**Product**
Unmanned fixed-wing observation aircraft with a petrol engine, flown from a runway by a ground crew.

**Who needs it**
- Border, coast and disaster services that must watch a wide area for hours and can't call on a manned aircraft.
- They carry it by van and rig it beside the runway with hand tools.

**Goals**
- Infrared camera payload of up to 2.5 kg, including whatever points it.
- Camera sees all round, from the horizon to straight down.
- 2 hours in the air on one filling and one charge.
- Top speed 150 km/h.
- Command and live picture out to 50 km.

**Limits**
- Take-off mass 26 kg at most, all included.
- Span 3.7 m at most; no packed piece longer than 2 m.
- Takes 4 g in flight at take-off mass.
- Takes a touchdown at 2 m/s sink at take-off mass, on a paved runway.
- Petrol, oil and exhaust must not harm the airframe.

**Must accept**
- The engine that the operators already maintain: 60 cc two-stroke flat twin, 4 kW at 8,500 rpm.
- Engine mount: four M6 bolts on 70 × 80 mm. Mount face to propeller hub 160 mm. Spark plugs with their caps reach 131 mm to each side.
- Propeller hub: 10 mm pilot, four M5 on a 29 mm circle.
- Onboard electronics that draw 55 W on average.

**Making**
- 20 aircraft a year.
- A small airframe workshop with sheet, wood and machining trades.
- It does no composite laminating.
- Forming tools must be simple enough for it to make itself.

# The design

**What the brief asks of the structure**

At 26 kg the aircraft weighs 255 N, so the wing carries 1,020 N at 4 g. A 2 m/s touchdown brings ½ × 26 × 2² = 52 J. If the gear gives 33 mm, the peak is 2 × 52 / 0.033, about 3,200 N, or 1,600 N a wheel. At 150 km/h the air pressure is 1.06 kPa, which sizes the control servos. Two hours at 55 W need 110 Wh.

**Keeping the propeller out of the picture**

An engine in the nose would put the camera behind the propeller and in its exhaust oil. I put it behind the pod. A single tail boom would then have to pass the propeller disc: below there are only 87 mm to the runway, and above it would stand on a pylon some 170 mm over the pod. Two booms at 388 mm from the centreline clear the 203 mm blades by 169 mm and carry a tailplane between them.

The propeller is 16 × 16 inch, in beech. Its thrust line rises 5° aft, which lifts the hub to 289 mm. The blades touch at 10.8° nose-up, or at 6.8° with the gear fully sprung. An 18 inch propeller would touch at about 3.5° sprung, and lift-off needs about 6° by estimate.

**A wing that fits in a van**

The wing spans 3.3 m with 0.94 m² of area. In one piece it breaks the 2 m limit. In two halves it fits, but the joint falls on the centreline, where bending is greatest. I use three pieces: a centre wing bolted to the pod, and outer panels that join it at the booms.

A 35 × 2.3 mm aluminium 6061-T6 sleeve runs through the centre wing and both booms. A 30 × 2.4 mm 7075-T6 joiner slides 250 mm into it from each panel, and one M5 screw locks it. The sleeve is weakest where that screw pierces its top: 75 N·m per g × 4 / 1,550 mm³ = 194 MPa, against 276 MPa yield. This counts the sleeve alone. An 8 mm dowel stops each panel from twisting.

**Skins without laminating**

Glass or carbon laminate would be stiffer for its weight, but the shop can't make it. The pod is 2 mm vacuum-formed ABS, and the wing and tail skins are 1 mm. They are formed on routed tools, so flanks and boom sides lean 3° to release. Fuel-proof paint protects them. Laser-cut plywood ribs and 6 mm spruce stringers hold the wing skins in shape. Shapes with many features, such as nose, cowl, boom roots and tail blocks, are sintered PA12, which needs no tool at 20 a year.

**Landing on a leaf**

The main gear is one bent bow of 12.7 mm 6061 plate. It needs no sliding parts or dampers. It bears on two pads 140 mm apart, so its crown springs too. It is weakest across the bolt holes: 1,600 N × 232 mm / 1,800 mm³ = 206 MPa, against 276 MPa. The plate is bent in the T4 temper at three thicknesses' radius and then aged to T6, because T6 plate would crack at that bend. Four M6 bolts pass into a 12 mm plywood floor, tabbed into two frames and bonded to both flanks.

The nose leg has a telescopic strut with 25 mm of travel and torque links. Its spring runs from 74 to 690 N and stores (74 + 690) / 2 × 0.025 = 9.5 J before a rubber bumper meets the liner.

**Engine, heat and fuel**

Four 20 mm chloroprene mounts sit on nylon wedges that set the thrust angle. The cylinders stand out of the 206 mm wide pod. A folded aluminium 5052 scoop round each rams air through its fins and shields the cowl. The extension carries 4,000 W / 890 rad/s = 4.5 N·m at full power, and I allow for 5 N·m with peaks of 5.6 N·m, averaged over a turn. The tank holds 4.35 L, or 3.2 kg. Its vent loops 55 mm above it and ends under the belly.

**Pointing the camera**

A ball of 76 mm radius turns in a yoke, half sunk in the belly. Sinking it keeps it off the runway and shortens its mount, but costs view. A 270° servo drives the pan shaft through 40 and 30 teeth, which gives 360° and 0.75 N·m continuous. The tilt servo gives 1 N·m; a 1.5 kg camera 12 mm off the axis needs 1.5 × 9.81 × 0.012 = 0.18 N·m, or 0.7 N·m at 4 g. Leads pass through the hollow pan shaft and twist half a turn each way, so there are no slip rings.

**Moving the surfaces**

All arms and horns are 25 mm long, so torque passes 1:1. An aileron at 20° and full speed needs about 1,063 Pa × 0.049 m² × 0.07 m × 0.24 = 0.9 N·m, with an assumed hinge coefficient. The bought servos give 1 N·m continuous and 2 N·m at stall. The steering servo has a sprung saver that gives at 2 N·m, so harder knocks from the runway don't reach its gears.

**Power, leads and aerials**

A 148 Wh pack covers the 110 Wh with 26 % left, so I leave out a generator. A backup pack feeds the servos through an ideal diode, and the ignition has its own pack. All three sit in the front bay, where they balance the engine. Wing plugs float in foam, so the tubes carry the load and the contacts don't. The command aerial hangs in the nose, about 950 mm ahead of the video aerial under the wing.

**Building and servicing**

Frames, decks and longerons are bonded first, then the shell goes round them. Main gear, nose leg, engine and cowl follow, then turret, avionics and nose. The centre wing bolts on with four M6. The booms slide onto its tubes with the tailplane between them, and the panels follow. The hatch, with six screws, opens the packs, radios and turret from above.

**Check against the brief**

- No laminating, own forming tools: met; the skins form over plain open tools, and the tank's mould is a rounded box. 20 a year: not shown; the shop's hours for each aircraft have to be worked out.
- Take-off mass 26 kg: to be weighed. The allowance, 22.8 kg dry plus 3.2 kg of fuel, leaves nothing spare.
- Payload 2.5 kg: missed with full fuel. The turret leaves 1.5 kg for the camera, but by my estimate a camera over about 0.9 kg takes its extra weight off the fuel. The posts in the ball suit a 0.26 kg camera core, so a larger camera needs others. At least 1.5 − 0.9 = 0.6 kg must come off the dry aircraft, plus all that the taller gear and engine stops add, first from the nylon parts; what they can spare has to be worked out.
- View from the horizon down: missed. Above about 15° down the belly cuts into the picture, and the nose wheel stands in it dead ahead; the taller gear named below will bring the main wheels into it too. All-round pan and straight down: met, with 360° of pan and tilt to 90° down. To meet the rest, the ball must hang below both belly and propeller, and still taller gear must fold away, which 26 kg hardly allows. Does the buyer accept this view instead?
- 2 hours: battery met. Fuel allows 1.6 kg/h; to be tested.
- 150 km/h: to be tested. The propeller's pitch allows 0.406 m × 142 rev/s = 58 m/s, or 207 km/h.
- 50 km link: to be tested.
- Span: met, 3.3 m. Packed length: met; the longest piece is the pod with probe and propeller, 1.73 m. Rigging with hand tools: met, with hex keys and a small spanner.
- 4 g: met in the wing tubes, with 194 MPa in the sleeve against 276 MPa, and about 160 MPa in the joiner and 200 MPa in the panel spar against about 500 MPa; nylon blocks and bonded joints to be proof loaded.
- 2 m/s touchdown: missed. By estimate the engine rocks against its scoops above about 0.9 m/s, and they act as end stops. Rubber stops on the firewall must catch it first, or a torn scoop could fly into the propeller. The engine both sags and tilts on its mounts, so the place and stiffness of the stops have to be worked out for both; whether they catch it within the 5 mm that the scoops leave has to be tested at 2 m/s. The bow alone takes the touchdown at 206 MPa, if both wheels touch together and the tyres give about half of the 33 mm; tyres, axles, floor and its bonds to be tested. The nose leg's share of the 52 J has to be worked out from the centre of gravity and set against its 9.5 J.
- Petrol, oil and exhaust: paint, chloroprene mounts and scoops are chosen for it; to be tested.
- Engine, hub and electronics: met at rest, with four M6 on 70 × 80 mm, 160 mm from mount face to hub, scoops 136 mm out round plugs that reach 131 mm, a 10 mm pilot with four M5 on 29 mm, and 148 Wh for the 110 Wh.

Other weak points: the sprung propeller clearance leaves under 1° over the lift-off attitude, the wheels have no brakes, and ABS skins are less stiff than laminate, so flutter must be tested up to full speed. A blade that strikes the runway throws splinters, so the gear must stand taller; how much has to be worked out from the landing attitude. At engine start the ground crew must strap both main legs to a firm anchor, clear of the propeller; the landing run without brakes has to be tested. The model has none of the changes named here and above yet; taller gear, engine stops, the weight to be saved for the payload and the buyer's answer on the view hold up its release.

design.py (build123d, millimetres) builds the pieces and their assembly, and ends with product, the parts list, where each made piece names the folder of its shop programs. Its other words: bodies: what moves as one, the first standing still; joins: how the copies of a body hold; joints: a tree, each at 0 in the pose drawn; stops: copies that meet at the end of a range; loops: pins that close a linkage; couples: gears, screws, belts and cables; rolls: how it runs on the floor; springs: their two ends; cables: drawn only; order: each copy with the way it comes from, and how far; show: about six seconds of the product at work; along: threaded on before the wire is fixed; yearly: how many are made in a year; spec: the ratings, loads, sizes and flows of such a product; drives: what moves each axis; tools: tool points with their payload; balances: it walks, flies, swims or balances. Part 1 of 5:

FILE: design.py
"""Twin-boom pusher observation aircraft: x to port, y aft from the nose tip, z up from the runway."""

import contextlib
import functools
import math

from build123d import *


GLUE = 0.15  # bond line
BUTT = 0.09  # a formed edge stops this far short of its seam
SLOT_PLAY = 0.2  # tab in its slot
ALU_SHEET = 3.04
PORT, STARBOARD = SIDES = (1, -1)
CLEAR = {3: 3.4, 4: 4.5, 5: 5.5, 6: 6.6, 8: 8.4}  # clearance holes by screw size
INSERT_LENGTH = {3: 6, 4: 8, 6: 12}  # heat-set inserts, in a hole of d + 1
PILOT = 2.3  # for the 2.9 tapping screws
WASHERS = {("Washer", 3): (7, 3.2, 0.5), ("Washer", 4): (9, 4.3, 0.8), ("Washer", 5): (10, 5.3, 1), ("Washer", 6): (12, 6.4, 1.6), ("Washer", 8): (16, 8.4, 1.6), ("Large washer", 4): (12, 4.3, 1), ("Large washer", 6): (18, 6.4, 1.6)}

# Travel of the axes: trailing edge up and camera down are positive
AILERON_RANGE, TAIL_RANGE, STEERING_RANGE, THROTTLE_RANGE, PAN_RANGE, TILT_RANGE = (-15, 20), (-25, 25), (-30, 30), (-37.5, 37.5), (-180, 180), (-10, 90)

# Pod
POD_FRONT, POD_REAR = 315, 1275
POD_HALF, POD_RIM, POD_TOP = 103, 301, 321
HATCH_SEAM = POD_RIM - 1
BELLY_FRONT, BELLY_FALL = 165, 2.4  # height at the nose joint, degrees that it falls towards the tail
CHINE, POD_CORNER, POD_WALL = 26, 8, 2
POD_DRAFT = 3  # the flanks lean in towards the belly
SEAM = 0.3  # gap between covers
NOSE_ROWS = [(0, 15, 197, 229, 6, 6), (18, 33, 186, 252, 11, 11), (72, 54, 182, 278, 16, 16)]  # y, half width, belly, top, chine, top bevel
NOSE_WALL = 2.4
NOSE_WELL = (70, 236)  # width and front end of the opening round the nose leg
NOSE_SCREWS = [(s * x, z) for x, z in ((89, 217), (70, 309)) for s in SIDES]
BELLY_END = 1305
COWL_END = (1465, 40, 222, 319, 15, 15)
COWL_OPENING = (110, 3)  # rear end of the cooling openings behind the engine's mount, and their gap to the scoops
COWL_SCREWS = [(s * x, z) for x, z in ((85, 187), (14, 310)) for s in SIDES]
COVER_LUG, TEE_NUT = 12, (5.3, 15, 1.1, 8)  # barrel, flange, its thickness, length
HATCH_SCREWS_Y = (345, 645, 945)
HATCH_SCREW_X = 92.5
PROBE_Z, PROBE_LENGTH, PROBE_D, PROBE_BORE = 212, 138, 6, 3
PROBE_SEAT, PROBE_SCREW = 30, (0, 11, PROBE_Z - PROBE_D / 2 - INSERT_LENGTH[3] - 0.5)  # length held in the nose, seat of its set screw's insert

# Pod structure
FRAMES = {"nose": (POD_FRONT, 9), "bay": (565, 6), "tank": (753, 6), "gear": (1105, 6), "fire": (POD_REAR - 9, 9)}  # front face, thickness
DECKS = {  # underside, thickness, half width, frame ahead, frame behind, tab centre, tab width
    "battery": (172, 6, 55, "nose", "bay", 35, 30),
    "turret": (245, 6, 92, "bay", "tank", 45, 30),
    "tank": (152, 4, 67, "tank", "gear", 35, 30),
    "gear": (166, 12, 93.8, "gear", "fire", 45, 40),  # reaches both flanks, and closes the pod over the opening for the bow
}
LONGERON = 10
UPPER_LONGERON_Z, LOWER_LONGERON_RISE = 295.5, 34
LOOM_HOLE = (86, 215)
RAIL_X, RAIL_BOTTOM, RAIL_LEDGE, RAIL_TOP = 81.2, 238, 259, 266
TRAY_Y, TRAY_HALF, TRAY_THICK = (767, 966), 90, 4
TRAY_SCREWS = [(s * 85.5, y) for y in (790, 900) for s in SIDES]
LOOM_NOTCH_Y = 928
SHELF_Z, SHELF_FRONT, SHELF_HALF, AERIAL_Y = 296, 510, 27, 536
WHIP_AT = (20, 190, 275)  # the command aerial hangs in the nose, 350 from the satellite aerial and 950 from the video aerial

# Wing, in its own frame: origin on the leading edge, y along the chord
WING_Y, WING_Z, INCIDENCE = 974, 275, 2
HALF_SPAN, ROOT_CHORD, TIP_CHORD = 1650, 330, 210
WING_FOIL = (0.15, 0.03)  # thickness and camber, NACA 3415
SKIN = 1
TRAILING_EDGE = 1.1  # half its thickness
BOOM_X, BOOM_HALF = 388, 16
CENTRE_END, PANEL_ROOT, PANEL_END = BOOM_X - BOOM_HALF, BOOM_X + BOOM_HALF, 1624
SWEEP = math.degrees(math.atan((ROOT_CHORD - TIP_CHORD) / (HALF_SPAN - PANEL_ROOT)))  # of the trailing edge and the aileron hinge
SPAR, DOWEL, PLUG = (85, 7), (225, 8), (150, 8)  # y and z of the tubes and of the root plugs
SLEEVE, JOINER, PANEL_SPAR, DOWEL_TUBE = (35, 2.3), (30, 2.4), (25, 1.5), (10, 0.8)  # diameter, wall
JOINER_X, PANEL_SPAR_X, DOWEL_X, DOWEL_D = (154, 686), (584, 1406), (334, 506), 8
LOCK_SCREW_X, JOINER_PLUG = 180, (25, 34)  # the plug's diameter and length in the joiner
WING_NOTCH = (99.5, 270)  # half width and front of the cut-out round the firewall
WING_BOLT_X, WING_BOLTS = 90, ((45, 1), (250, 10.5))  # y and seat height
CENTRE_RIB_X, END_RIB = 230, 9
AILERON_X, AILERON_CHORD, AILERON_Z, AILERON_HALF = (850, 1550), 70, 5.3, 11
RIBS = [(PANEL_ROOT, 6), (500, 4), (680, 4), (AILERON_X[0] - 4, 4), (1040, 4), (1230, 4), (1400, 4), (AILERON_X[1], 4)]  # inboard face, thickness
HINGE_GAP, END_GAP, HINGE_SPAR = 1, 2.5, 12
STRINGER, STRINGER_NOTCH, NOSE_STRIP_Y = 6, 6.6, (1.4, 3.4, 8)  # the last: stations of the nose strips' corners
CENTRE_STRINGERS, PANEL_STRINGERS = ((10, 20, 32, 40, 52, 64), (20, 40, 58)), ((11, 25, 39, 51, 63), (14, 40, 58))  # % of the chord, under the upper and the lower skin
STRINGER_RIBS, TIP_SPIGOT = (6, 5), 12  # a panel's upper and lower stringers end at these ribs
PLUG_BODY, CUSHION = (24, 8, 8), (28, 12, 6)  # a wing connector, and the foam that it floats in
BOOM_SCREWS, BOOM_SCREW_SEAT = ((48, 6), (258, 6)), 9.5  # y and z; from the middle of the boom to the washers
LAMPS_Y, LAMP_D, VIDEO_AERIAL_AT = (22, 102), 8, (-250, 162)
AILERON_HINGES, AILERON_HORN = (-300, 0, 300), -40  # along the hinge from its middle, outboard positive
SERVO_HATCH, SERVO_HATCH_SCREWS = (76, 62), (66, 48)
BAY_SEAT, BAY_EARS, BAY_LIFT, BAY_AHEAD = 1.2, 2, 11.5, 54  # seat of the hatch, servo ears and axis in the bay, bay ahead of the hinge
ROUTER_CORNER = 3

# Booms and tail
BOOM_Z, BOOM_CORNER, BOOM_DRAFT = 227, 4, 3
RUDDER_Y, RUDDER_CHORD, RUDDER_Z, RUDDER_RAKE, FIN_HALF = 2115, 61, (231, 442), (14, -7), 7
BOOM_END = RUDDER_Y - HINGE_GAP
BOOM_SIDE = [(971, 262, 12), (1190, BOOM_Z, 600), (2080, BOOM_Z, 100), (2140, 233, 0), (2140, 258, 0), (1870, 262, 600), (1150, 306, 600), (1035, 308, 160), (971, 287, 12)]  # y, z, radius
FIN_ROWS = [(250, 1884, 10, FIN_HALF), (437, 2066, FIN_HALF + 0.5, FIN_HALF), (441, 2071, 6, 5.5), (443, 2077, 3, 2.5)]  # z, leading edge, half thickness, half thickness at the hinge
FIN_POST, FIN_RIB_Z = 13, 345
BOOM_TUBE, BOOM_TUBE_Y, BOOM_TUBE_Z = (25, 1.5), (1205, 1745), 246
ROOT_BLOCK_END, TAIL_BLOCK_FRONT, BOOM_PINS_Y, BOOM_PIN, ROOT_WEB, SEAM_STRIP = 1325, 1665, (1300, 1700), 28, 2.5, (8, 3)
TAIL_Y, TAIL_Z, TAIL_CHORD, ELEVATOR_CHORD, ELEVATOR_HALF = 1905, 246, 195, 60, 8.3
TAIL_FOIL = (0.12, 0)  # NACA 0012
TAIL_HINGE = TAIL_CHORD - ELEVATOR_CHORD
TAIL_SPAR, TAIL_SPAR_Y, TAIL_SPAR_SEAT = (14, 1), 52, 20
TAIL_SCREWS_Y, TAIL_RIBS_X, TAIL_END_RIB = (24, 100), (-180, 0, 180), 14
ELEVATOR_HINGES, RUDDER_HINGES = (-315, -105, 105, 315), (248, 400)
TAIL_ROD = 260  # from servo to hinge
ELEVATOR_SERVO_Z, ELEVATOR_EARS, RUDDER_EARS_Z = 243, 13, 259

# Standard servo: 40 x 20 bay, holes at 49.5 x 10, 25-tooth spline
SERVO_CASE, SERVO_WIDTH, SERVO_EARS, SERVO_EAR, SERVO_UP, SERVO_DOWN, SERVO_NOSE = 40.4, 20, 54.5, 2.5, 10, 26.7, 10.1
SERVO_MID = SERVO_NOSE - SERVO_CASE / 2
SERVO_HOLES = [(SERVO_MID + x, y) for x in (-24.75, 24.75) for y in (-5, 5)]
SPLINE_D, SPLINE_Z = 5.9, (9.6, 15.4)
SERVO_SOCKET, SERVO_SOCKET_UP, LEAD_NOTCH = (3, 7, 4), 4, (3.4, 4)  # the keyed socket in the end of the case, its height over the floor; the notch in a seat that passes the lead
ARM, ARM_TOP, BOUGHT_ARM = 25, 18, 3  # radius of all arms and horns, top of the servo arm over the ears, thickness of a bought arm
BALL_WIDTH, ROD_END_THREAD = 6, (11, 21)
HORN_TAB, HORN_DEPTH = (14, 34), 1.5  # behind the hinge, and past the middle of the section
BRACKET_REACH, BRACKET_SCREWS = 52, [(-8, -16), (8, -16)]

# Landing gear
WHEEL_D, TYRE_WIDTH, HUB_D, HUB_FLANGE, HUB_WIDTH = 90, 48, 40, 46, 34
AXLE_Z, HALF_TRACK, MAIN_AXLE_Y, NOSE_AXLE_Y, NOSE_AXLE = WHEEL_D / 2, 302, 1134, 320, 60
WHEEL_BEARING, BEARING_PRESS = (8, 22, 7), 0.01  # 608
BOW_THICK, BOW_RADIUS, BOW_SLOPE, BOW_Y, BOW_TIP, BOW_FOOT, BOW_TAB = 12.7, 38.5, 30, (1120, 1200), 28, 260, 12
BOW_MID, BOW_BOLT_PITCH, BOW_PAD = sum(BOW_Y) / 2, (140, 40), (14, 64)
BOW_BOLTS = [(s * BOW_BOLT_PITCH[0] / 2, BOW_MID + t * BOW_BOLT_PITCH[1] / 2) for t in SIDES for s in SIDES]
GEAR_CUT = (BOW_Y[0] - 6, BOW_Y[1] + 6, 167)  # opening for the bow: front, rear, top
GEAR_COVER_SCREWS = [(s * 35, BOW_MID) for s in SIDES]
STRUT_Y, STROKE = POD_FRONT - BRACKET_REACH, 25
LEG_BLOCK_Z, LEG_BLOCK_SCREWS = (178, 222), [(s * 20, z) for z in (186, 214) for s in SIDES]
COLLAR_Z, LEVER_THICK, CROWN_THICK, CROWN_HALF, CROWN_Y = 105, 10, 15, 27, (-17, 11)
BUMPER, LINER_FLANGE = (20, 14.2, 6), 1  # outside, bore, thickness
CROWN_Z = COLLAR_Z - LINER_FLANGE - STROKE - BUMPER[2] - CROWN_THICK
CHEEK_SCREWS_Y = (-12, 6)
LINK_LENGTH, LINK_AHEAD, LINK_WIDTH, LINK_THICK, LINK_PIN = 38, 26, 18, 8, 4
LUG, FORK_PLAY, FORK_DEPTH = 10, 0.06, (11.5, 17.5)  # width of lugs and tongue; depth behind the pin at a lug and at the knee
PIN_FITS = (LINK_PIN - 0.02, LINK_PIN + 0.03)  # pressed into the forks, running in the lugs
STRUT_TOP, SPRING_Z, SPRING_D, SPRING_WIRE, SPRING_COILS, SPRING_FREE = 274, (168, 266), 15.2, 3, 18, 101  # 25 N/mm: 74 to 690 N, 9.5 J before the bumper
STEERING_Z, STEERING_ROD, SCREW_FLAT = LEG_BLOCK_Z[1] + 1.7, 63.5, (5.556, 0.5)  # width and depth of the flat under a set screw

# Camera turret, about the centre of its ball
TURRET_Y, TURRET_Z, BALL_R, BALL_HALF, TURRET_WALL, TILT = 665, 150, 76, 46, 2, 28
TURRET_OPENING = 160
YOKE_HALF, YOKE_UNDER, YOKE_WIDTH, YOKE_RADIUS, YOKE_CABLE_Z = 48, 88.5, 40, 4, 71
YOKE_TOP = YOKE_UNDER + ALU_SHEET
CHEEK_FACE, CHEEK_SCREWS, TRUNNION_SCREWS, DISC_SCREWS = 70, [(-12, 28), (12, 28)], [(-12, 0), (12, 0)], [(0, -7), (0, 7)]
DAMPERS, DAMPER_SIZE = [(s * 66, y) for y in (-72, 72) for s in SIDES], 15
BASE_Z = sum(DECKS["turret"][:2]) + DAMPER_SIZE - TURRET_Z
BASE_TOP = BASE_Z + ALU_SHEET
PAN_BEARING = (12, 21, 5)  # 6801
JOURNAL, CABLE_BORE, AXLE_SPIGOT, HOUSING_SPIGOT = PAN_BEARING[0], 9, 14, 25  # a servo's plug passes the bore
PAN_SEAT = YOKE_TOP + 5
SHAFT_SCREW_R, HOUSING_SCREW_R = 12.5, 18.5
BELT_TEETH, PAN_TEETH, DRIVE_TEETH, BELT_PITCH, BELT_CENTRES = 79, 30, 40, 2, 43.89
BELT_Z, BELT_TAKE_UP = BASE_TOP + 16.6, 3  # the pan servo slides in slots
LID_X, LID_R, LID_SCREW_R, TILT_EARS, LOW_SERVO_DOWN = 42.5, 56, 50, YOKE_HALF - ARM_TOP, 13
CAMERA, CAMERA_X, CAMERA_Y, LENS_D, WINDOW_D, WINDOW_Y = 44, (-28, 16), (-24, 30), 38, 42, -69.5  # its body lies across the tilt axis
CAMERA_SCREWS, CAMERA_CENTRE = [(y, z) for y in (-17, 17) for z in (-15, 15)], (-4, -12, 0)  # of its mass

# Propeller
THRUST_Z, THRUST_TILT = 263, 5  # in the middle of the firewall; the thrust line rises aft from the centre of gravity
WEDGE, WEDGE_SEAT, STUD_HOLE = (20, 100), 10, 7  # width and height; from the middle of the firewall to the seats of the mounts
MOUNT_SIZE, MOUNT_STUD = 20, 30
ENGINE_BOLTS = [(s * 35, z) for z in (-40, 40) for s in SIDES]  # 70 x 80
ENGINE_PLATE, CYLINDER_Y, CYLINDER_STAGGER, PLUG_X, ENGINE_LENGTH = 7, 52, 5, 124, 160
THROTTLE, EXHAUST, CYLINDER_FOOT, OUTLET_SPLAY = (22, 48, -50), (69, -34), 33, 30
SCOOP_X, SCOOP_Y, SCOOP_Z = (48, 136), (-10, 10, 68, 92), (-73, 34)  # inside, about the engine's mount; y: front, mouth, fold and rear
SCOOP_SHEET, SCOOP_RADIUS, SCOOP_FLAP, SCOOP_SCREWS = 1.21, 1.5, (50, 31), [(56, 18), (56, 72)]  # the flap's angle and length
CLINCH, SCOOP_BOSS = (4.2, 0.9, 6.3, 1.5), 5  # the nut's shank and body, each across and high; nylon under a screw's head
# The blades clear the runway by 87: they touch at 10.8 degrees of pitch, or at 6.8 with the gear at the end of its travel
PROP_REACH, PROP_R, PROP_HUB, PROP_ANGLE = 300, 203, 22, 5
PROP_PILOT, PROP_BOLT_R, CRUSH_PLATE = 10, 14.5, 4.76  # 10 mm pilot, four M5 on 29
EXTENSION = PROP_REACH - WEDGE_SEAT - MOUNT_SIZE - ENGINE_LENGTH - PROP_HUB / 2
BLADE_ROWS = [(50, 29, 0), (46, 27, 3), (36, 19, 17), (33, 13, 27), (35, 9.6, 30), (39, 7.8, 30), (41, 6.7, 28), (42, 6, 27), (41, 5.4, 25), (38, 4.8, 23), (33, 4.2, 21), (25, 3.5, 19), (11, 2.4, 18)]  # chord, thickness and twist at even steps from the hub to the tip
TANK_Y, TANK_HALF, TANK_TOP, TANK_CORNER, TANK_WALL, STOPPER_Z, STOPPER_D = (765, 1099), 77, 251, 14, 2.5, 222, 24  # 3.6 % of room each way, for moulding and swell
TANK_STRAPS, STRAP, TANK_PAD, TANK_PAD_Z = (850, 1020), (20, 1.2), (110, 16, 6), 180
FIREWALL_HOLES = {"plug lead": (70, 240), "sensor": (0, 296), "fuel": (-14, 192)}
LEAD_GROMMET, SMALL_GROMMET = (18, 12), (10, 7)  # hole and bore
DRAIN_AT, DRAIN_D = (0, FRAMES["gear"][0] - 4), 5  # at the low end of the tank's bay
FILLER_Y, FILLER_Z, VENT_AT, VENT_LOOP = 1150, 226, (45, 1228), (48.5, 78.5, 1257, 306)  # the loop's two legs, its station and its top

# Equipment
PACK_Y, PACK_STRAPS, MAIN_PACK, SMALL_PACK, MAIN_PACK_X, SMALL_PACKS_X = 420, (378, 462), (60, 165, 42), (22, 140, 42), -25, 33
STATIC_Y, SWITCHES_Y, SWITCH_Z, SWITCH_BODY = 380, (412, 444, 476), 256, (30, 16, 22)  # main, backup and ignition switch
SMALL_FITTING, LARGE_FITTING, FITTING_PLAY = 6, 12, 0.2  # threads in the pod's wall
AIR_HOLES, AIR_HOLE_D = [(y, z) for y in range(508, 561, 13) for z in (206, 219, 232)], 9  # inlet of the video transmitter's fan
BOARD, BOARD_HOLES, POWER_BOARD_AT, SERVO_BOARD_AT, STANDOFF = (72, 104, 1.6), (64, 96), (42, 826), (-42, 826), 10
POWER_PLUGS = {"main": (-18, -45), "12 V": (18, -45), "reserve": (-20, 45), "5 V": (14, 45)}
SERVO_PLUGS = {"regulator": (-13, -45), "backup": (13, -45), "starboard": (-24, 29), "pan": (-24, 10), "tilt": (-24, -2), "port": (24, 26), "throttle": (24, 4), "steering": (24, -7.5), "reserve": (-24, -14), "pulses": (0, 46)}
REGULATOR, REGULATOR_AT = (40, 55, 18), (528, 262)  # on the starboard wall
AUTOPILOT, AUTOPILOT_AT, PAD = (92, 48, 22), (0, 930), 6
RADIO, RADIO_AT, VIDEO_AT, VIDEO_SCREWS, VIDEO_SINK, FAN = (46, 70, 17), (420, 256), (0, 536), 82, 12, (40, 10)  # the modem hangs on the port wall
IGNITION, IGNITION_AT, IGNITION_SCREWS = (48, 56, 25), (-55, 1225), 66
KILL_SWITCH, KILL_SWITCH_AT, AIRSPEED, AIRSPEED_AT = (22, 36, 10), (-30, 1155), (24, 18, 9), (-52, 208)

UP, DOWN, AFT, AHEAD, LEFT, RIGHT = (Vector(v) for v in ((0, 0, 1), (0, 0, -1), (0, 1, 0), (0, -1, 0), (1, 0, 0), (-1, 0, 0)))
BASED = (Align.CENTER, Align.CENTER, Align.MIN)


def sin(degrees):
    return math.sin(math.radians(degrees))


def cos(degrees):
    return math.cos(math.radians(degrees))


def tan(degrees):
    return math.tan(math.radians(degrees))


def circle_of(radius, count, first=0):
    return [(radius * cos(first + 360 * k / count), radius * sin(first + 360 * k / count)) for k in range(count)]


def corners_of(width, length):
    return [(s * width / 2, t * length / 2) for t in SIDES for s in SIDES]


def spot(at, way, across=None):
    """A place whose z points along way."""
    return Location(Plane(origin=Vector(at), z_dir=Vector(way), x_dir=None if across is None else Vector(across)))


def point(place, *at):
    return (place * Location(Vector(*at))).position


def heading(place, way):
    return point(place, *Vector(way)) - place.position


def station(y):
    """The plane across the aircraft at y: its x is x, its y is z."""
    return Plane(origin=(0, y, 0), x_dir=LEFT, z_dir=AHEAD)


def side_view(x, y=0, z=0):
    """A place whose x points aft and whose y points up."""
    return spot((x, y, z), LEFT, AFT)


def block(xs, ys, zs, mode=Mode.ADD):
    with Locations((min(xs), min(ys), min(zs))):
        Box(*(abs(b - a) for a, b in (xs, ys, zs)), align=Align.MIN, mode=mode)


def boss(at, way, d, length, mode=Mode.ADD):
    with Locations(spot(at, way)):
        Cylinder(d / 2, length, align=BASED, mode=mode)


def bore(at, way, d, depth):
    boss(at, way, d, depth, Mode.SUBTRACT)


def socket(at, way, d, depth, lead=0.5):
    """A bore with a lead-in at its mouth."""
    bore(at, way, d, depth)
    with Locations(spot(at, way)):
        Cone(d / 2 + lead, d / 2, lead, align=BASED, mode=Mode.SUBTRACT)


def drilled(at, way, d, depth):
    """A blind hole that ends in the drill's point."""
    bore(at, way, d, depth)
    with Locations(spot(Vector(at) + way * depth, way)):
        Cone(d / 2, 0, d / 2 / tan(59), align=BASED, mode=Mode.SUBTRACT)


def insert_hole(at, way, size):
    bore(at, way, size + 1, INSERT_LENGTH[size] + 2)


def holes(points, d):
    with Locations(*points):
        Circle(d / 2, mode=Mode.SUBTRACT)


def window(xs, ys, radius, mode=Mode.SUBTRACT):
    with Locations((sum(xs) / 2, sum(ys) / 2)):
        RectangleRounded(abs(xs[1] - xs[0]), abs(ys[1] - ys[0]), radius, mode=mode)


def outline(corners, inset=0):
    """A face through corners (x, y, radius), counter-clockwise, drawn in by inset."""
    points, ends, edges = [Vector(c[0], c[1]) for c in corners], [], []
    for k, corner in enumerate(corners):
        u, v = (points[k] - points[k - 1]).normalized(), (points[(k + 1) % len(points)] - points[k]).normalized()
        turn = math.atan2(u.cross(v).Z, u.dot(v))
        tip = points[k] + UP.cross(u + v) * (inset / (1 + u.dot(v)))
        radius = corner[2] - math.copysign(1, turn) * inset if len(corner) > 2 and corner[2] else 0
        back = radius * math.tan(abs(turn) / 2)
        ends.append((tip - u * back, tip + (v - u).normalized() * radius * (1 / math.cos(turn / 2) - 1), tip + v * back, radius))
    for (start, middle, end, radius), following in zip(ends, ends[1:] + ends[:1]):
        edges += [Edge.make_three_point_arc(start, middle, end)] if radius else []
        edges.append(Edge.make_line(end, following[0]))
    return Face(Wire(edges))


def turned(outside, inside=None):
    """A round piece about z from its outside and its bore, each as (diameter, z) rising."""
    inside = inside or [(0, outside[0][1]), (0, outside[-1][1])]
    with BuildPart() as part:
        with BuildSketch(Plane.XZ):
            Polygon(*[(d / 2, z) for d, z in outside + inside[::-1]], align=None)
        revolve(axis=Axis.Z)
    return part.part


def ring(d, hole, length):
    return turned([(d, 0), (d, length)], [(hole, 0), (hole, length)] if hole else None)


def tube(size, length):
    return ring(size[0], size[0] - 2 * size[1], length)


def strip(section, start, end, mitres=(0, 0)):
    """A strip along x whose ends are cut at angles seen from above."""
    with BuildPart() as part:
        with BuildSketch(Plane.YZ.offset(start - 50)):
            add(outline(section))
        extrude(amount=end - start + 100)
        for x, mitre, way in ((start, mitres[0], 1), (end, mitres[1], -1)):
            split(bisect_by=Plane(origin=(x, 0, 0), z_dir=(way * cos(mitre), -way * sin(mitre), 0)))
    return part.part


def mirrored(shape):
    with BuildPart() as part:
        add(shape)
        mirror(about=Plane.YZ, mode=Mode.REPLACE)
    return part.part


# ---------------------------------------------------------------- wing

WING = Location((0, WING_Y, WING_Z), (-INCIDENCE, 0, 0))
TOP, BOTTOM = FACES = (1, -1)


def chord_at(x):
    return ROOT_CHORD - max(abs(x) - PANEL_ROOT, 0) * tan(SWEEP)


def hinge_at(x):
    return chord_at(x) - AILERON_CHORD / cos(SWEEP)


def foil_height(chord, y, face, foil=WING_FOIL):
    """Height of the upper or lower surface of a four-digit NACA section with a blunt trailing edge."""
    f = y / chord
    half = 5 * foil[0] * chord * (0.2969 * f**0.5 - 0.126 * f - 0.3516 * f**2 + 0.2843 * f**3 - 0.1036 * f**4) + TRAILING_EDGE * f
    camber = foil[1] * chord * ((0.8 * f - f * f) / 0.16 if f < 0.4 else (0.2 + 0.8 * f - f * f) / 0.36)
    return camber + face * half


def foil_curve(chord, face, inset=0, foil=WING_FOIL):
    """One surface from nose to trailing edge in the XY plane, drawn in by inset."""
    points, count = [Vector(inset, 0)], 18
    for k in range(1, count + 1):
        y = chord * (1 - cos(90 * k / count))
        along = Vector(0.02, foil_height(chord, y + 0.01, face, foil) - foil_height(chord, y - 0.01, face, foil)).normalized()
        shift = along.cross(UP) * face * inset if k < count else Vector(0, -face * inset / along.X)
        points.append(Vector(y, foil_height(chord, y, face, foil)) + shift)
    return Edge.make_spline(points, parameters=list(range(count + 1)))


def closed(*runs):
    """A face from curves and points in a row, joined by straight lines."""
    edges = [r for r in runs if isinstance(r, Edge)]
    ends = [(r @ 0, r @ 1) if isinstance(r, Edge) else (Vector(r), Vector(r)) for r in runs]
    edges += [Edge.make_line(a[1], b[0]) for a, b in zip(ends, ends[1:] + ends[:1]) if (a[1] - b[0]).length > 1e-5]
    return Face(Wire(edges))


def foil_face(chord, inset=0, foil=WING_FOIL):
    lower, upper = (foil_curve(chord, face, inset, foil) for face in (BOTTOM, TOP))
    if inset > SKIN:  # the skins meet ahead of the trailing edge
        lower, upper = lower.trim(0, 0.96), upper.trim(0, 0.96)
    return closed(lower, upper.reversed(reconstruct=True))


def skin_face(chord, face, foil=WING_FOIL):
    section = closed(foil_curve(chord, face, 0, foil), foil_curve(chord, face, SKIN, foil).reversed(reconstruct=True))
    return (section - outline([(-4, -BUTT), (4, -BUTT), (4, BUTT), (-4, BUTT)])).faces()[0]


def on_skin(x, y, face, inset=0):
    """In the wing's frame: on a surface drawn in by inset; z points out of it, x aft."""
    chord = chord_at(x)
    along = Vector(0, 0.2, foil_height(chord, y + 0.1, face) - foil_height(chord, y - 0.1, face))
    return spot((x, y, foil_height(chord, y, face)), LEFT.cross(along) * face, along) * Pos(0, 0, -inset)


def stringer_at(x, share, face):
    """The middle of a stringer's section."""
    return on_skin(x, share / 100 * chord_at(x), face, SKIN + GLUE + STRINGER / 2)


def stringer_notches(x, shares):
    for face, row in zip(FACES, shares):
        for place in (stringer_at(x, share, face) for share in row):
            out = heading(place, UP)
            with Locations(Location((place.position.Y + out.Y * 0.4, place.position.Z + out.Z * 0.4), math.degrees(math.atan2(out.Z, out.Y)))):
                Rectangle(STRINGER + 1, STRINGER_NOTCH, mode=Mode.SUBTRACT)


def stringer_span(face):
    """From a panel's root to the rib on which its stringers end."""
    return PANEL_ROOT + 0.5, sum(RIBS[STRINGER_RIBS[FACES.index(face)] - 1]) + 2


def stringer(start, end):  # with 26 kg the skin between two of them stays smooth to 7 g, and they stay straight to 5.8
    with BuildPart() as part:
        Box(STRINGER, STRINGER, end - start, align=BASED)
    return part.part


def make_centre_stringer():
    return stringer(0.5 - CENTRE_END, CENTRE_END - 0.5)


def make_upper_stringer():
    return stringer(*stringer_span(TOP))


def make_lower_stringer():
    return stringer(*stringer_span(BOTTOM))


def nose_section(chord, foil=WING_FOIL):
    """Fills the nose behind the seam of two skins, which are bonded to it."""
    curves = {face: foil_curve(chord, face, SKIN + GLUE, foil).positions([k / 4000 for k in range(400)]) for face in FACES}
    lower, upper = ([(y, round(min(curves[face], key=lambda p: abs(p.X - y)).Y, 1)) for y in NOSE_STRIP_Y] for face in (BOTTOM, TOP))
    return lower + upper[::-1]


NOSE_STRIPS = {  # section, start, end
    "centre": (nose_section(ROOT_CHORD), -CENTRE_END, CENTRE_END),
    "panel": (nose_section(chord_at(PANEL_END)), 0, PANEL_END - TIP_SPIGOT - GLUE - PANEL_ROOT),
    "tailplane": (nose_section(TAIL_CHORD, TAIL_FOIL), TAIL_END_RIB + GLUE - CENTRE_END, CENTRE_END - TAIL_END_RIB - GLUE),
}


def make_centre_nose_strip():
    return strip(*NOSE_STRIPS["centre"])


def make_panel_nose_strip():
    return strip(*NOSE_STRIPS["panel"])


def make_tailplane_nose_strip():
    return strip(*NOSE_STRIPS["tailplane"])


def behind_nose_strip(end):
    """Keeps of a rib what lies between the nose strip and end."""
    window((NOSE_STRIP_Y[-1] + 0.1, end), (-50, 50), 1, Mode.INTERSECT)


def wing_shadow(face, inset):
    """The centre wing and all that lies behind its upper or lower surface, across the pod."""
    curve = foil_curve(ROOT_CHORD, face, inset)
    with BuildPart() as part:
        with BuildSketch(Plane(WING * Plane.YZ.location)):
            add(closed(curve, (ROOT_CHORD, -face * 200), (inset, -face * 200)))
        extrude(amount=2 * POD_HALF, both=True)
    return part.part


def centre_openings(face):
    with BuildSketch() as cuts:
        with Locations(*[(s * WING_BOLT_X, y) for s in SIDES for y, _ in WING_BOLTS]):
            Circle(6.5)
        if face == TOP:
            with Locations(*[(s * LOCK_SCREW_X, SPAR[0]) for s in SIDES]):
                Circle(5.5)
            with Locations((0, PLUG[0])):  # loom entry under the fairing
                SlotOverall(60, 24)
        else:
            with Locations(VIDEO_AERIAL_AT):
                Circle(4.25)
    return cuts.sketch


def centre_skin(face):
    with BuildPart() as part:
        with BuildSketch(Plane.YZ):
            add(skin_face(ROOT_CHORD, face))
        extrude(amount=CENTRE_END, both=True)
        with BuildSketch():
            add(centre_notch())
            add(centre_openings(face))
        extrude(amount=50, both=True, mode=Mode.SUBTRACT)
    return part.part


def centre_notch():
    half, front = WING_NOTCH
    return outline([(-half, front, ROUTER_CORNER), (half, front, ROUTER_CORNER), (half, ROOT_CHORD + 10), (-half, ROOT_CHORD + 10)])


def make_centre_upper_skin():
    return centre_skin(TOP)


def make_centre_lower_skin():
    return centre_skin(BOTTOM)


def aileron_frame(side):
    """In the wing's frame: on the middle of the hinge line, x along it."""
    x = sum(AILERON_X) / 2
    return Location((side * x, hinge_at(x), AILERON_Z), (0, 0, -side * SWEEP))


def bay_frame(side):
    """In the wing's frame: on the lower surface in the middle of the servo hatch."""
    x, half = side * (AILERON_HORN - BAY_EARS - ARM_TOP), SERVO_HATCH[1] / 2 + 3
    ends = [point(aileron_frame(side), x, y - BAY_AHEAD, 0) for y in (-half, half)]
    front, rear = (foil_height(chord_at(p.X), p.Y, BOTTOM) - AILERON_Z for p in ends)
    return aileron_frame(side) * Location((x, -BAY_AHEAD, (front + rear) / 2), (math.degrees(math.atan((rear - front) / 2 / half)), 0, 0))


def aileron_cut(side):
    (a, b), gap = AILERON_X, HINGE_GAP / cos(SWEEP)
    corners = [(side * a, hinge_at(a) - gap, ROUTER_CORNER), (side * b, hinge_at(b) - gap, ROUTER_CORNER), (side * b, ROOT_CHORD), (side * a, ROOT_CHORD)]
    return outline(corners[::side])


def hatch_cut(side):
    middle = bay_frame(side).position
    x, y = (size / 2 + SEAM for size in SERVO_HATCH)
    return Location((middle.X, middle.Y, 0), (0, 0, -side * SWEEP)) * outline([(-x, -y, ROUTER_CORNER), (x, -y, ROUTER_CORNER), (x, y, ROUTER_CORNER), (-x, y, ROUTER_CORNER)])


def panel_skin(side, face):
    with BuildPart() as part:
        loft([Plane.YZ.offset(side * x) * skin_face(chord_at(x), face) for x in (PANEL_ROOT, PANEL_END - BUTT)], ruled=True)
        with BuildSketch():
            add(aileron_cut(side))
            if face == BOTTOM:
                add(hatch_cut(side))
        extrude(amount=50, both=True, mode=Mode.SUBTRACT)
    return part.part


def make_port_upper_skin():
    return panel_skin(PORT, TOP)


def make_port_lower_skin():
    return panel_skin(PORT, BOTTOM)


def make_starboard_upper_skin():
    return panel_skin(STARBOARD, TOP)


def make_starboard_lower_skin():
    return panel_skin(STARBOARD, BOTTOM)


def lightening(chord, front, rear, web=5.5, foil=WING_FOIL, notched=()):
    """A window in a rib, which also passes the leads; it keeps clear of the stringers of the notched faces."""
    depth = {face: SKIN + (STRINGER + 3.5 if face in notched else web) for face in FACES}
    return outline([(y, foil_height(chord, y, face, foil) - face * depth[face], 3) for y, face in ((front, BOTTOM), (rear, BOTTOM), (rear, TOP), (front, TOP))])


def rib(x, thick, end, stringers, spar=0, dowel=0, plug=False, screws=()):
    """A plywood rib that lies flat: x along the chord, y up."""
    chord, notched = chord_at(x + thick), [face for face, row in zip(FACES, stringers) if row]
    with BuildPart() as part:
        with BuildSketch():
            add(foil_face(chord, SKIN + GLUE))
            behind_nose_strip(end)
            stringer_notches(x + thick / 2, stringers)
            for at, d in ((SPAR, spar), (DOWEL, dowel)):
                if d:
                    holes([at], d + SLOT_PLAY)
            if screws:
                holes(screws, TEE_NUT[0])
            else:
                add(lightening(chord, 26, 58, notched=notched), mode=Mode.SUBTRACT)
            if plug:
                with Locations(PLUG):
                    Rectangle(CUSHION[0] + SLOT_PLAY, CUSHION[1] + SLOT_PLAY, mode=Mode.SUBTRACT)
            else:
                add(lightening(chord, 110, min(end - 12, 0.64 * chord), notched=notched), mode=Mode.SUBTRACT)
        extrude(amount=thick)
    return part.part


def make_centre_rib():
    return rib(CENTRE_RIB_X, 4, ROOT_CHORD - 22, CENTRE_STRINGERS, SLEEVE[0], DOWEL_TUBE[0])


def make_centre_end_rib():
    return rib(CENTRE_END - END_RIB, END_RIB, ROOT_CHORD - 22, CENTRE_STRINGERS, SLEEVE[0], DOWEL_TUBE[0], plug=True, screws=BOOM_SCREWS)


def make_plug_cushion():  # lets a plug follow its socket by 0.5 each way, so that the tubes carry the wing
    with BuildPart() as part:
        with BuildSketch():
            Rectangle(*CUSHION[:2])
            Rectangle(*PLUG_BODY[:2], mode=Mode.SUBTRACT)
        extrude(amount=CUSHION[2])
    return part.part


def panel_rib(number):
    x, thick = RIBS[number - 1]
    chord = chord_at(x + thick)
    end = hinge_at(x + thick) - (HINGE_GAP + HINGE_SPAR) / cos(SWEEP) if AILERON_X[0] < x < AILERON_X[1] else chord - 22
    spar = JOINER[0] if x < JOINER_X[1] else PANEL_SPAR[0] if x < PANEL_SPAR_X[1] else 0
    stringers = [row if number <= last else () for row, last in zip(PANEL_STRINGERS, STRINGER_RIBS)]
    return rib(x, thick, end, stringers, spar, DOWEL_D if x < DOWEL_X[1] else 0, plug=number == 1)


def make_rib_1():
    return panel_rib(1)


def make_rib_2():
    return panel_rib(2)


def make_rib_3():
    return panel_rib(3)


def make_rib_4():
    return panel_rib(4)


def make_rib_5():
    return panel_rib(5)


def make_rib_6():
    return panel_rib(6)


def make_rib_7():
    return panel_rib(7)


def make_rib_8():
    return panel_rib(8)


def make_bolt_rib():  # hard point for two wing bolts
    with BuildPart() as feet:  # bear on the rail through the lower skin
        for y, seat in WING_BOLTS:
            boss((0, y, seat), DOWN, 12, 40)
        with BuildSketch(Plane.YZ):
            add(foil_face(ROOT_CHORD, 0.02 - SEAM))
        extrude(amount=10, both=True, mode=Mode.INTERSECT)
    with BuildPart() as part:
        with BuildSketch(Plane.YZ):
            add(foil_face(ROOT_CHORD, SKIN + GLUE))
            behind_nose_strip(WING_NOTCH[1] - 2)
            stringer_notches(WING_BOLT_X, CENTRE_STRINGERS)
            holes([SPAR], SLEEVE[0] + 0.3)
            holes([DOWEL], DOWEL_TUBE[0] + 0.3)
            for front, rear in ((110, 170), (176, 212)):
                add(lightening(ROOT_CHORD, front, rear, notched=FACES), mode=Mode.SUBTRACT)
        extrude(amount=10, both=True)
        add(feet.part)
        for y, seat in WING_BOLTS:
            bore((0, y, seat), DOWN, CLEAR[6], 40)
            bore((0, y, seat), UP, 13, 40)
    return part.part


def make_spar_sleeve():  # runs on through both booms
    length = 2 * (PANEL_ROOT - 1)
    with BuildPart() as part:
        add(tube(SLEEVE, length))
        for s in SIDES:
            bore((0, 0, length / 2 + s * LOCK_SCREW_X), AFT, CLEAR[5], SLEEVE[0])
    return part.part


def make_dowel_tube():
    return tube(DOWEL_TUBE, 2 * (PANEL_ROOT - 1))


DOWEL_END = [(DOWEL_D / 2, 0), (DOWEL_D, 5)]  # lead-in
JOINER_NOSE = [(JOINER[0] - 7, -8), (JOINER[0] - 0.2, -1), (JOINER[0] - 0.2, 0), (JOINER_PLUG[0], 0), (JOINER_PLUG[0], JOINER_PLUG[1] - 0.5), (JOINER_PLUG[0] - 1, JOINER_PLUG[1])]


def make_joiner():  # 30 tube, 250 engaged
    with BuildPart() as part:
        add(tube(JOINER, JOINER_X[1] - JOINER_X[0]))
        bore((0, 0, LOCK_SCREW_X - JOINER_X[0]), AFT, CLEAR[5], JOINER[0])
    return part.part


def make_joiner_plug():  # leads the joiner into its sleeve, and gives the lock screw its M5 thread
    with BuildPart() as part:
        add(turned(JOINER_NOSE))
        bore((0, -JOINER_PLUG[0] / 2, LOCK_SCREW_X - JOINER_X[0]), AFT, 5, JOINER_PLUG[0])
    return part.part


def make_panel_spar():
    return tube(PANEL_SPAR, PANEL_SPAR_X[1] - PANEL_SPAR_X[0])


def make_wing_dowel():
    return turned(DOWEL_END + [(DOWEL_D, DOWEL_X[1] - DOWEL_X[0])])


def hinge_spar_section(chord, hinge, middle, foil):
    """Across the hinge line, which is the origin: fills the section ahead of the hinge."""
    front, rear = -HINGE_GAP - HINGE_SPAR, -HINGE_GAP
    return [(y, round(foil_height(chord, hinge + y, face, foil) - face * (SKIN + GLUE) - middle, 1)) for y, face in ((front, BOTTOM), (rear, BOTTOM), (rear, TOP), (front, TOP))]


def control_section(chord, half, droop=0):
    """Across the hinge line: a nose bevelled 30 degrees each way, tapering to the trailing edge."""
    nose, shoulder = 0.8, round((half - 0.8) * tan(30), 1)
    return [(0, -nose), (shoulder, -half), (chord, -droop - TRAILING_EDGE), (chord, -droop + TRAILING_EDGE), (shoulder, half), (0, nose)]


AILERON_REACH = (AILERON_X[1] - AILERON_X[0]) / 2 / cos(SWEEP)
AILERON_SPAR_SECTION = hinge_spar_section(chord_at(AILERON_X[1]), hinge_at(AILERON_X[1]), AILERON_Z, WING_FOIL)
AILERON_SECTION = control_section(AILERON_CHORD, AILERON_HALF, AILERON_Z)
ELEVATOR_SECTION = control_section(ELEVATOR_CHORD, ELEVATOR_HALF)
RUDDER_SECTION = control_section(RUDDER_CHORD, FIN_HALF)
TAIL_SPAR_SECTION = hinge_spar_section(TAIL_CHORD, TAIL_HINGE, 0, TAIL_FOIL)
HINGE_D, HINGE_POCKET, HINGE_DEPTH = 4.9, (7.2, 3.2), 24  # for 3/16 inch hinge points


def horn_slot(x):
    return Location((x, sum(HORN_TAB) / 2), 90) * outline([(s * (HORN_TAB[1] - HORN_TAB[0] + 4) / 2, t * 1.6, 1.59) for s, t in ((-1, -1), (1, -1), (1, 1), (-1, 1))])


def control_surface(section, start, end, mitres, hinges, horn, face):
    """The horn goes in from the upper or the lower face, or from either if face is 0."""
    with BuildPart() as part:
        add(strip(section, start, end, mitres))
        for x in hinges:
            bore((x, 0, 0), AFT, HINGE_D, HINGE_DEPTH)
            bore((x, 0, 0), AFT, *HINGE_POCKET)
            with Locations(spot((x, HINGE_POCKET[1], 0), AFT)):
                Cone(HINGE_POCKET[0] / 2, 1, (HINGE_POCKET[0] / 2 - 1) / tan(59), align=BASED, mode=Mode.SUBTRACT)
        extrude(Pos(0, 0, -face * (HORN_DEPTH + 0.1)) * horn_slot(horn), amount=20, dir=UP * (face or 1), both=not face, mode=Mode.SUBTRACT)
    return part.part


def hinge_spar(section, reach, mitre, hinges):
    with BuildPart() as part:
        add(strip(section, -reach, reach, (mitre, mitre)))
        for x in hinges:
            bore((x, 0, 0), AHEAD, HINGE_D, 20)
    return part.part


def aileron_sizes(side):
    return AILERON_SECTION, END_GAP - AILERON_REACH, AILERON_REACH - END_GAP, (-side * SWEEP,) * 2, AILERON_HINGES, side * (AILERON_HORN - ALU_SHEET / 2), BOTTOM


def aileron_spar_sizes(side):
    return AILERON_SPAR_SECTION, AILERON_REACH - GLUE, -side * SWEEP, AILERON_HINGES


def make_port_aileron():
    return control_surface(*aileron_sizes(PORT))


def make_starboard_aileron():
    return control_surface(*aileron_sizes(STARBOARD))


def make_port_aileron_spar():
    return hinge_spar(*aileron_spar_sizes(PORT))


def make_starboard_aileron_spar():
    return hinge_spar(*aileron_spar_sizes(STARBOARD))


LAMPS = [(y, round(foil_height(TIP_CHORD, y - 4, 0), 1)) for y in LAMPS_Y]  # on the camber line of the tip's end


@functools.cache
def make_port_tip():
    spigot, edge = PANEL_END - TIP_SPIGOT, PANEL_END + 6
    rows = [(HALF_SPAN - 8, 1, 0.125), (HALF_SPAN, 4, 0.07)]  # x, set-back of the nose, thickness
    with BuildPart() as part:
        loft([Plane.YZ.offset(x) * foil_face(chord_at(x)) for x in (PANEL_END, edge)] + [Plane.YZ.offset(x) * Pos(back, 0) * foil_face(chord_at(x) - back, 0, (thick, WING_FOIL[1])) for x, back, thick in rows], ruled=True)
        with BuildSketch(Plane.YZ.offset(spigot)):
            add(foil_face(chord_at(PANEL_END), SKIN + GLUE))
            Rectangle(1.7 * TIP_CHORD, 100, mode=Mode.INTERSECT)
        extrude(amount=PANEL_END - spigot + 1)
        with BuildSketch(Plane.YZ.offset(spigot)):
            add(foil_face(TIP_CHORD, 3.2))
            Rectangle(1.6 * TIP_CHORD, 100, mode=Mode.INTERSECT)
        extrude(amount=edge - spigot, mode=Mode.SUBTRACT)
        with BuildSketch(Plane.YZ.offset(edge)):
            add(lightening(TIP_CHORD, 16, 140, 2, (rows[0][2], WING_FOIL[1])))
        extrude(amount=rows[0][0] - edge, mode=Mode.SUBTRACT)
        for at in LAMPS:
            bore((HALF_SPAN, *at), RIGHT, LAMP_D + 0.3, HALF_SPAN - edge)
    return part.part


def make_starboard_tip():
    return mirrored(make_port_tip())


def make_servo_frame():  # bonded inside the lower skin
    with BuildPart() as part:
        with BuildSketch(Plane.XY.offset(BAY_SEAT)):
            RectangleRounded(SERVO_HATCH[0] + 14, SERVO_HATCH[1] + 6, 3)
            RectangleRounded(56, SERVO_HATCH[1] - 3, 1, mode=Mode.SUBTRACT)
        extrude(amount=4)
        for x, y in corners_of(*SERVO_HATCH_SCREWS):
            boss((x, y, BAY_SEAT), UP, 8, 10)
            socket((x, y, BAY_SEAT), UP, PILOT, 10, 0.3)
    return part.part


@functools.cache
def make_port_servo_hatch():  # carries the aileron servo on its side
    with BuildPart() as part:
        with BuildSketch(Plane.XY.offset(BAY_SEAT)):
            RectangleRounded(*SERVO_HATCH, ROUTER_CORNER)
            holes(corners_of(*SERVO_HATCH_SCREWS), 3.2)
            window((BAY_EARS + ARM_TOP - 4.5, BAY_EARS + ARM_TOP + 1.5), (SERVO_MID - 14, SERVO_MID + 14), 2)
        extrude(amount=-1.6)
        for s in SIDES:
            block((BAY_EARS - 9, BAY_EARS), (s * (SERVO_CASE / 2 + 0.3), s * 29), (BAY_SEAT, BAY_LIFT + SERVO_WIDTH / 2 - 1))
        for along, across in SERVO_HOLES:
            socket((BAY_EARS, along - SERVO_MID, BAY_LIFT + across), RIGHT, PILOT, 9, 0.3)
    return part.part


def make_starboard_servo_hatch():
    return mirrored(make_port_servo_hatch())


def make_control_horn():
    front, rear = HORN_TAB
    with BuildPart() as part:
        with BuildSketch():
            add(outline([(front, -HORN_DEPTH, 1), (rear, -HORN_DEPTH, 1), (rear, 9, 4), (1, ARM + 6.5, 4.5), (-7.5, ARM - 1, 4.5), (front, 11.5, 3)]))
            holes([(0, ARM)], 3)
        extrude(amount=ALU_SHEET / 2, both=True)
    return part.part


# ---------------------------------------------------------------- booms and tail

TAIL = Location((0, TAIL_Y, TAIL_Z))
ELEVATOR_SERVO_Y, RUDDER_SERVO_Y = TAIL_Y + TAIL_HINGE - TAIL_ROD, RUDDER_Y - TAIL_ROD
ELEVATOR_HORN_X = BOOM_X - ELEVATOR_EARS - ARM_TOP
RUDDER_SIZES = (RUDDER_SECTION, *RUDDER_Z, RUDDER_RAKE, RUDDER_HINGES, RUDDER_EARS_Z + ARM_TOP - ALU_SHEET / 2, 0)
ELEVATOR_SIZES = (ELEVATOR_SECTION, END_GAP - CENTRE_END, CENTRE_END - END_GAP, (0, 0), ELEVATOR_HINGES, ELEVATOR_HORN_X + ALU_SHEET / 2, TOP)
ELEVATOR_SPAR_SIZES = (TAIL_SPAR_SECTION, CENTRE_END - TAIL_END_RIB - GLUE, 0, ELEVATOR_HINGES)
SKIRT = 6  # the boom's half bodies reach this far past their parting


def on_wing(at):
    """Where a point of the root section lies in the boom's side view."""
    p = point(WING, 0, *at)
    return p.Y, p.Z


@functools.cache
def boom_half(inset):
    with BuildPart() as part:
        with BuildSketch(Plane.YZ.offset(-SKIRT)):
            add(outline(BOOM_SIDE, inset - SKIRT * tan(BOOM_DRAFT)))
        extrude(amount=SKIRT + BOOM_HALF - inset, taper=BOOM_DRAFT)
        fillet([e for e in part.faces().sort_by(Axis.X)[-1].edges() if e.bounding_box().min.Y < BOOM_END], BOOM_CORNER - inset)
    return part.part


@functools.cache
def fin_half(inset):
    sections, tail = [], BOOM_SIDE[3][0] - 4
    for k, (z, nose, half, hinge_half) in enumerate(FIN_ROWS):
        z, nose, half, hinge_half = z - inset * (0, 0.3, 0.7, 1)[k], nose + inset * 1.4, half - inset * (1, 1, 0.8, 0.4)[k], hinge_half - inset * (1, 1, 0.8, 0.4)[k]
        length = 0.4 * (BOOM_END - nose)
        curve = Edge.make_spline([(half * sin(a), nose + length * (1 - cos(a))) for a in range(0, 91, 15)], parameters=list(range(7)))
        sections.append(Plane.XY.offset(z) * closed((-SKIRT, nose - 0.5), curve, (hinge_half, BOOM_END + 1), (hinge_half, tail), (-SKIRT, tail)))
    with BuildPart() as part:
        loft(sections, ruled=True)
    return part.part


def servo_span(axis_y):
    """Front and rear of the opening for a tail servo, whose long end lies aft."""
    return axis_y - SERVO_MID - SERVO_EARS / 2 - 0.8, axis_y - SERVO_MID + SERVO_EARS / 2 + 0.8


def lead_notch(servo):
    """Lets a servo into its seat with its lead plugged in."""
    with Locations(servo * Pos(SERVO_NOSE, 0, 0)):
        Box(*LEAD_NOTCH, SERVO_DOWN - 2, align=(Align.MIN, Align.CENTER, Align.MAX), mode=Mode.SUBTRACT)

def boom_openings(outboard, elevator_servo):
    """Side view of what is cut out of a boom shell."""
    with BuildSketch() as cuts:
        for at, d in ((SPAR, SLEEVE[0]), (DOWEL, DOWEL_TUBE[0])):
            with Locations(on_wing(at)):
                Circle(d / 2 + 0.25)
        with Locations(Location(on_wing(PLUG), -INCIDENCE)):
            RectangleRounded(*CUSHION[:2], ROUTER_CORNER)
        with Locations(*map(on_wing, BOOM_SCREWS)):
            Circle(6.5 if outboard else 3)
        window(servo_span(RUDDER_SERVO_Y), (RUDDER_EARS_Z - 3.5, RUDDER_EARS_Z + 14), ROUTER_CORNER, Mode.ADD)
        with Locations(*[(TAIL_Y + y, TAIL_Z) for y in TAIL_SCREWS_Y]):
            Circle(4.25 if outboard else 3)
        if not outboard:
            with Locations((TAIL_Y + TAIL_SPAR_Y, TAIL_Z)):
                Circle(TAIL_SPAR[0] / 2 + 0.25)
        if elevator_servo:
            window(servo_span(ELEVATOR_SERVO_Y), (ELEVATOR_SERVO_Z - 11.2, ELEVATOR_SERVO_Z + 11.2), ROUTER_CORNER, Mode.ADD)
    return cuts.sketch


@functools.cache
def boom_shell(outboard, elevator_servo=False):
    """Half a boom with its fin, bulging towards +x."""
    with BuildPart() as part:
        add(boom_half(0))
        add(fin_half(0))
        add(boom_half(SKIN) + fin_half(SKIN), mode=Mode.SUBTRACT)
        block((BUTT, 2 * BOOM_HALF), (0, BOOM_END), (0, 500), Mode.INTERSECT)
        extrude(Plane.YZ * boom_openings(outboard, elevator_servo), amount=2 * BOOM_HALF, both=True, mode=Mode.SUBTRACT)
    return part.part


def make_port_outer_shell():
    return boom_shell(True)


def make_port_inner_shell():
    return mirrored(boom_shell(False, True))


def make_starboard_outer_shell():
    return mirrored(boom_shell(True))


def make_starboard_inner_shell():
    return boom_shell(False)


def core(half, ys, zs=(0, 500)):
    """A length of the room between two boom shells."""
    with BuildPart() as part:
        add(half(SKIN + GLUE))
        block((0, 2 * BOOM_HALF), ys, zs, Mode.INTERSECT)
        mirror(about=Plane.YZ)
    return part.part


def make_boom_root():  # carries the boom tube on the wing's tubes; two screws clamp it to the centre wing
    spar, dowel, plug, *screws = map(on_wing, (SPAR, DOWEL, PLUG, *BOOM_SCREWS))
    with BuildPart() as part:
        add(core(boom_half, (0, ROOT_BLOCK_END)))
        with BuildSketch(Plane.YZ.offset(BOOM_HALF - SKIN - GLUE - ROOT_WEB)):  # pockets that leave a web, a rim, bosses and struts
            add(outline(BOOM_SIDE, 5.5))
            window((0, ROOT_BLOCK_END - 4), (0, 500), 1, Mode.INTERSECT)
            holes([spar], SLEEVE[0] + 9)
            holes([dowel], DOWEL_TUBE[0] + 9)
            holes(screws, 20)
            for y, width in ((spar[0], 12), (plug[0] - 13.5, 3), (plug[0] + 13.5, 3), (dowel[0], 10), (1262, 3)):
                window((y - width / 2, y + width / 2), (0, 500), 1)
            with Locations(Location(plug, -INCIDENCE)):
                Rectangle(29, 14, mode=Mode.SUBTRACT)
            window((dowel[0], ROOT_BLOCK_END + 5), (0, BOOM_TUBE_Z + BOOM_TUBE[0] / 2 + 3.5), 1)
        extrude(amount=-2 * BOOM_HALF, mode=Mode.SUBTRACT)
        for at, d in ((spar, SLEEVE[0]), (dowel, DOWEL_TUBE[0])):
            for s in SIDES:
                socket((s * (BOOM_HALF - SKIN - GLUE), *at), RIGHT * s, d + 0.3, BOOM_HALF)
        with BuildSketch(Plane.YZ):
            with Locations(Location(plug, -INCIDENCE)):
                Rectangle(PLUG_BODY[0] + 0.3, PLUG_BODY[1] + 0.3)
        extrude(amount=BOOM_HALF, both=True, mode=Mode.SUBTRACT)
        for at in screws:
            for s in SIDES:
                bore((0, *at), LEFT * s, CLEAR[4], BOOM_HALF)
                bore((s * BOOM_SCREW_SEAT, *at), LEFT * s, 13, BOOM_HALF)
        socket((0, ROOT_BLOCK_END, BOOM_TUBE_Z), AHEAD, BOOM_TUBE[0] + 0.3, ROOT_BLOCK_END - BOOM_TUBE_Y[0])
        bore((0, BOOM_TUBE_Y[0], BOOM_TUBE_Z + 5), AHEAD, 12, 20)  # way for the tail leads
        block((-5, 5), (plug[0], plug[0] + 20), (plug[1] - 16, plug[1] + 3), Mode.SUBTRACT)
        bore((-BOOM_HALF, BOOM_PINS_Y[0], BOOM_TUBE_Z), LEFT, 6.1, 2 * BOOM_HALF)
    return part.part


def make_boom_tube():
    with BuildPart() as part:
        add(tube(BOOM_TUBE, BOOM_TUBE_Y[1] - BOOM_TUBE_Y[0]))
        for y in BOOM_PINS_Y:
            bore((-BOOM_HALF, 0, y - BOOM_TUBE_Y[0]), LEFT, 6, 2 * BOOM_HALF)
    return part.part


def make_seam_strip():  # backs the seam of a boom's shells between root and tail block
    with BuildPart() as part:
        Box(*SEAM_STRIP, TAIL_BLOCK_FRONT - ROOT_BLOCK_END - 2, align=BASED)
    return part.part


def tail_block(side):  # tube socket, servo seats, tailplane seat and fin post
    face = BOOM_HALF - SKIN - GLUE
    with BuildPart() as part:
        add(core(boom_half, (TAIL_BLOCK_FRONT, BOOM_END)))
        add(core(fin_half, (BOOM_END - FIN_POST, BOOM_END), (252, 432)))
        socket((0, TAIL_BLOCK_FRONT, BOOM_TUBE_Z), AFT, BOOM_TUBE[0] + 0.3, BOOM_TUBE_Y[1] - TAIL_BLOCK_FRONT)
        bore((-BOOM_HALF, BOOM_PINS_Y[1], BOOM_TUBE_Z), LEFT, 6.1, 2 * BOOM_HALF)
        block((-9, 9), (BOOM_TUBE_Y[1] - 1, BOOM_TUBE_Y[1] + 14), (237, 261), Mode.SUBTRACT)

        case = RUDDER_SERVO_Y - SERVO_MID
        block((-BOOM_HALF, BOOM_HALF), servo_span(RUDDER_SERVO_Y), (RUDDER_EARS_Z, 280), Mode.SUBTRACT)
        block((-10.3, 10.3), (case - SERVO_CASE / 2 - 0.3, case + SERVO_CASE / 2 + 0.3), (RUDDER_EARS_Z - SERVO_DOWN - 0.5, 280), Mode.SUBTRACT)
        for along, across in SERVO_HOLES:
            socket((across, RUDDER_SERVO_Y - along, RUDDER_EARS_Z), DOWN, PILOT, 9, 0.3)
        lead_notch(spot((0, RUDDER_SERVO_Y, RUDDER_EARS_Z), UP, AHEAD))
        block((-10, 10), (RUDDER_SERVO_Y - 34, RUDDER_SERVO_Y), (232, 247), Mode.SUBTRACT)  # way for the rudder lead
        block((-10, 10), (RUDDER_SERVO_Y - 34, RUDDER_SERVO_Y - 20), (232, 261), Mode.SUBTRACT)
        block((-5, 5), (BOOM_TUBE_Y[1], RUDDER_SERVO_Y - 20), (255, 261), Mode.SUBTRACT)

        case = ELEVATOR_SERVO_Y - SERVO_MID
        block((-BOOM_HALF, BOOM_HALF), (case - SERVO_CASE / 2 - 0.3, case + SERVO_CASE / 2 + 0.3), (ELEVATOR_SERVO_Z - 10.3, ELEVATOR_SERVO_Z + 10.3), Mode.SUBTRACT)
        if side == PORT:
            block((-BOOM_HALF, -ELEVATOR_EARS), servo_span(ELEVATOR_SERVO_Y), (ELEVATOR_SERVO_Z - 10.3, ELEVATOR_SERVO_Z + 10.3), Mode.SUBTRACT)
            for along, across in SERVO_HOLES:
                socket((-ELEVATOR_EARS, ELEVATOR_SERVO_Y - along, ELEVATOR_SERVO_Z + across), LEFT, PILOT, 9, 0.3)
            lead_notch(spot((-ELEVATOR_EARS, ELEVATOR_SERVO_Y, ELEVATOR_SERVO_Z), RIGHT, AHEAD))
            block((0, 12.5), (BOOM_TUBE_Y[1] + 2, ELEVATOR_SERVO_Y), (238, 248), Mode.SUBTRACT)  # way for the elevator lead

        socket((-side * face, TAIL_Y + TAIL_SPAR_Y, TAIL_Z), LEFT * side, TAIL_SPAR[0] + 0.3, TAIL_SPAR_SEAT)
        for y in TAIL_SCREWS_Y:
            bore((side * BOOM_HALF, TAIL_Y + y, TAIL_Z), RIGHT * side, CLEAR[4], 2 * BOOM_HALF)
            bore((side * BOOM_HALF, TAIL_Y + y, TAIL_Z), RIGHT * side, 8.5, 4.5)
        with BuildSketch(Plane.YZ):
            for ys in ((1897, 1918), (1972, 1994), (2016, 2052), (2056, 2088)):
                window(ys, (233, 254), 4, Mode.ADD)
        extrude(amount=BOOM_HALF, both=True, mode=Mode.SUBTRACT)
        for z in RUDDER_HINGES:
            socket((0, BOOM_END, z), AHEAD, HINGE_D, 15, 0.3)
    return part.part


def make_port_tail_block():
    return tail_block(PORT)


def make_starboard_tail_block():
    return tail_block(STARBOARD)


def make_fin_rib():
    top = core(fin_half, (0, BOOM_END - FIN_POST - GLUE), (FIN_RIB_Z, FIN_RIB_Z + 4))
    with BuildPart() as part:
        extrude(top.faces().filter_by(Plane.XY).group_by(Axis.Z)[-1], amount=4, dir=DOWN)
    return part.part
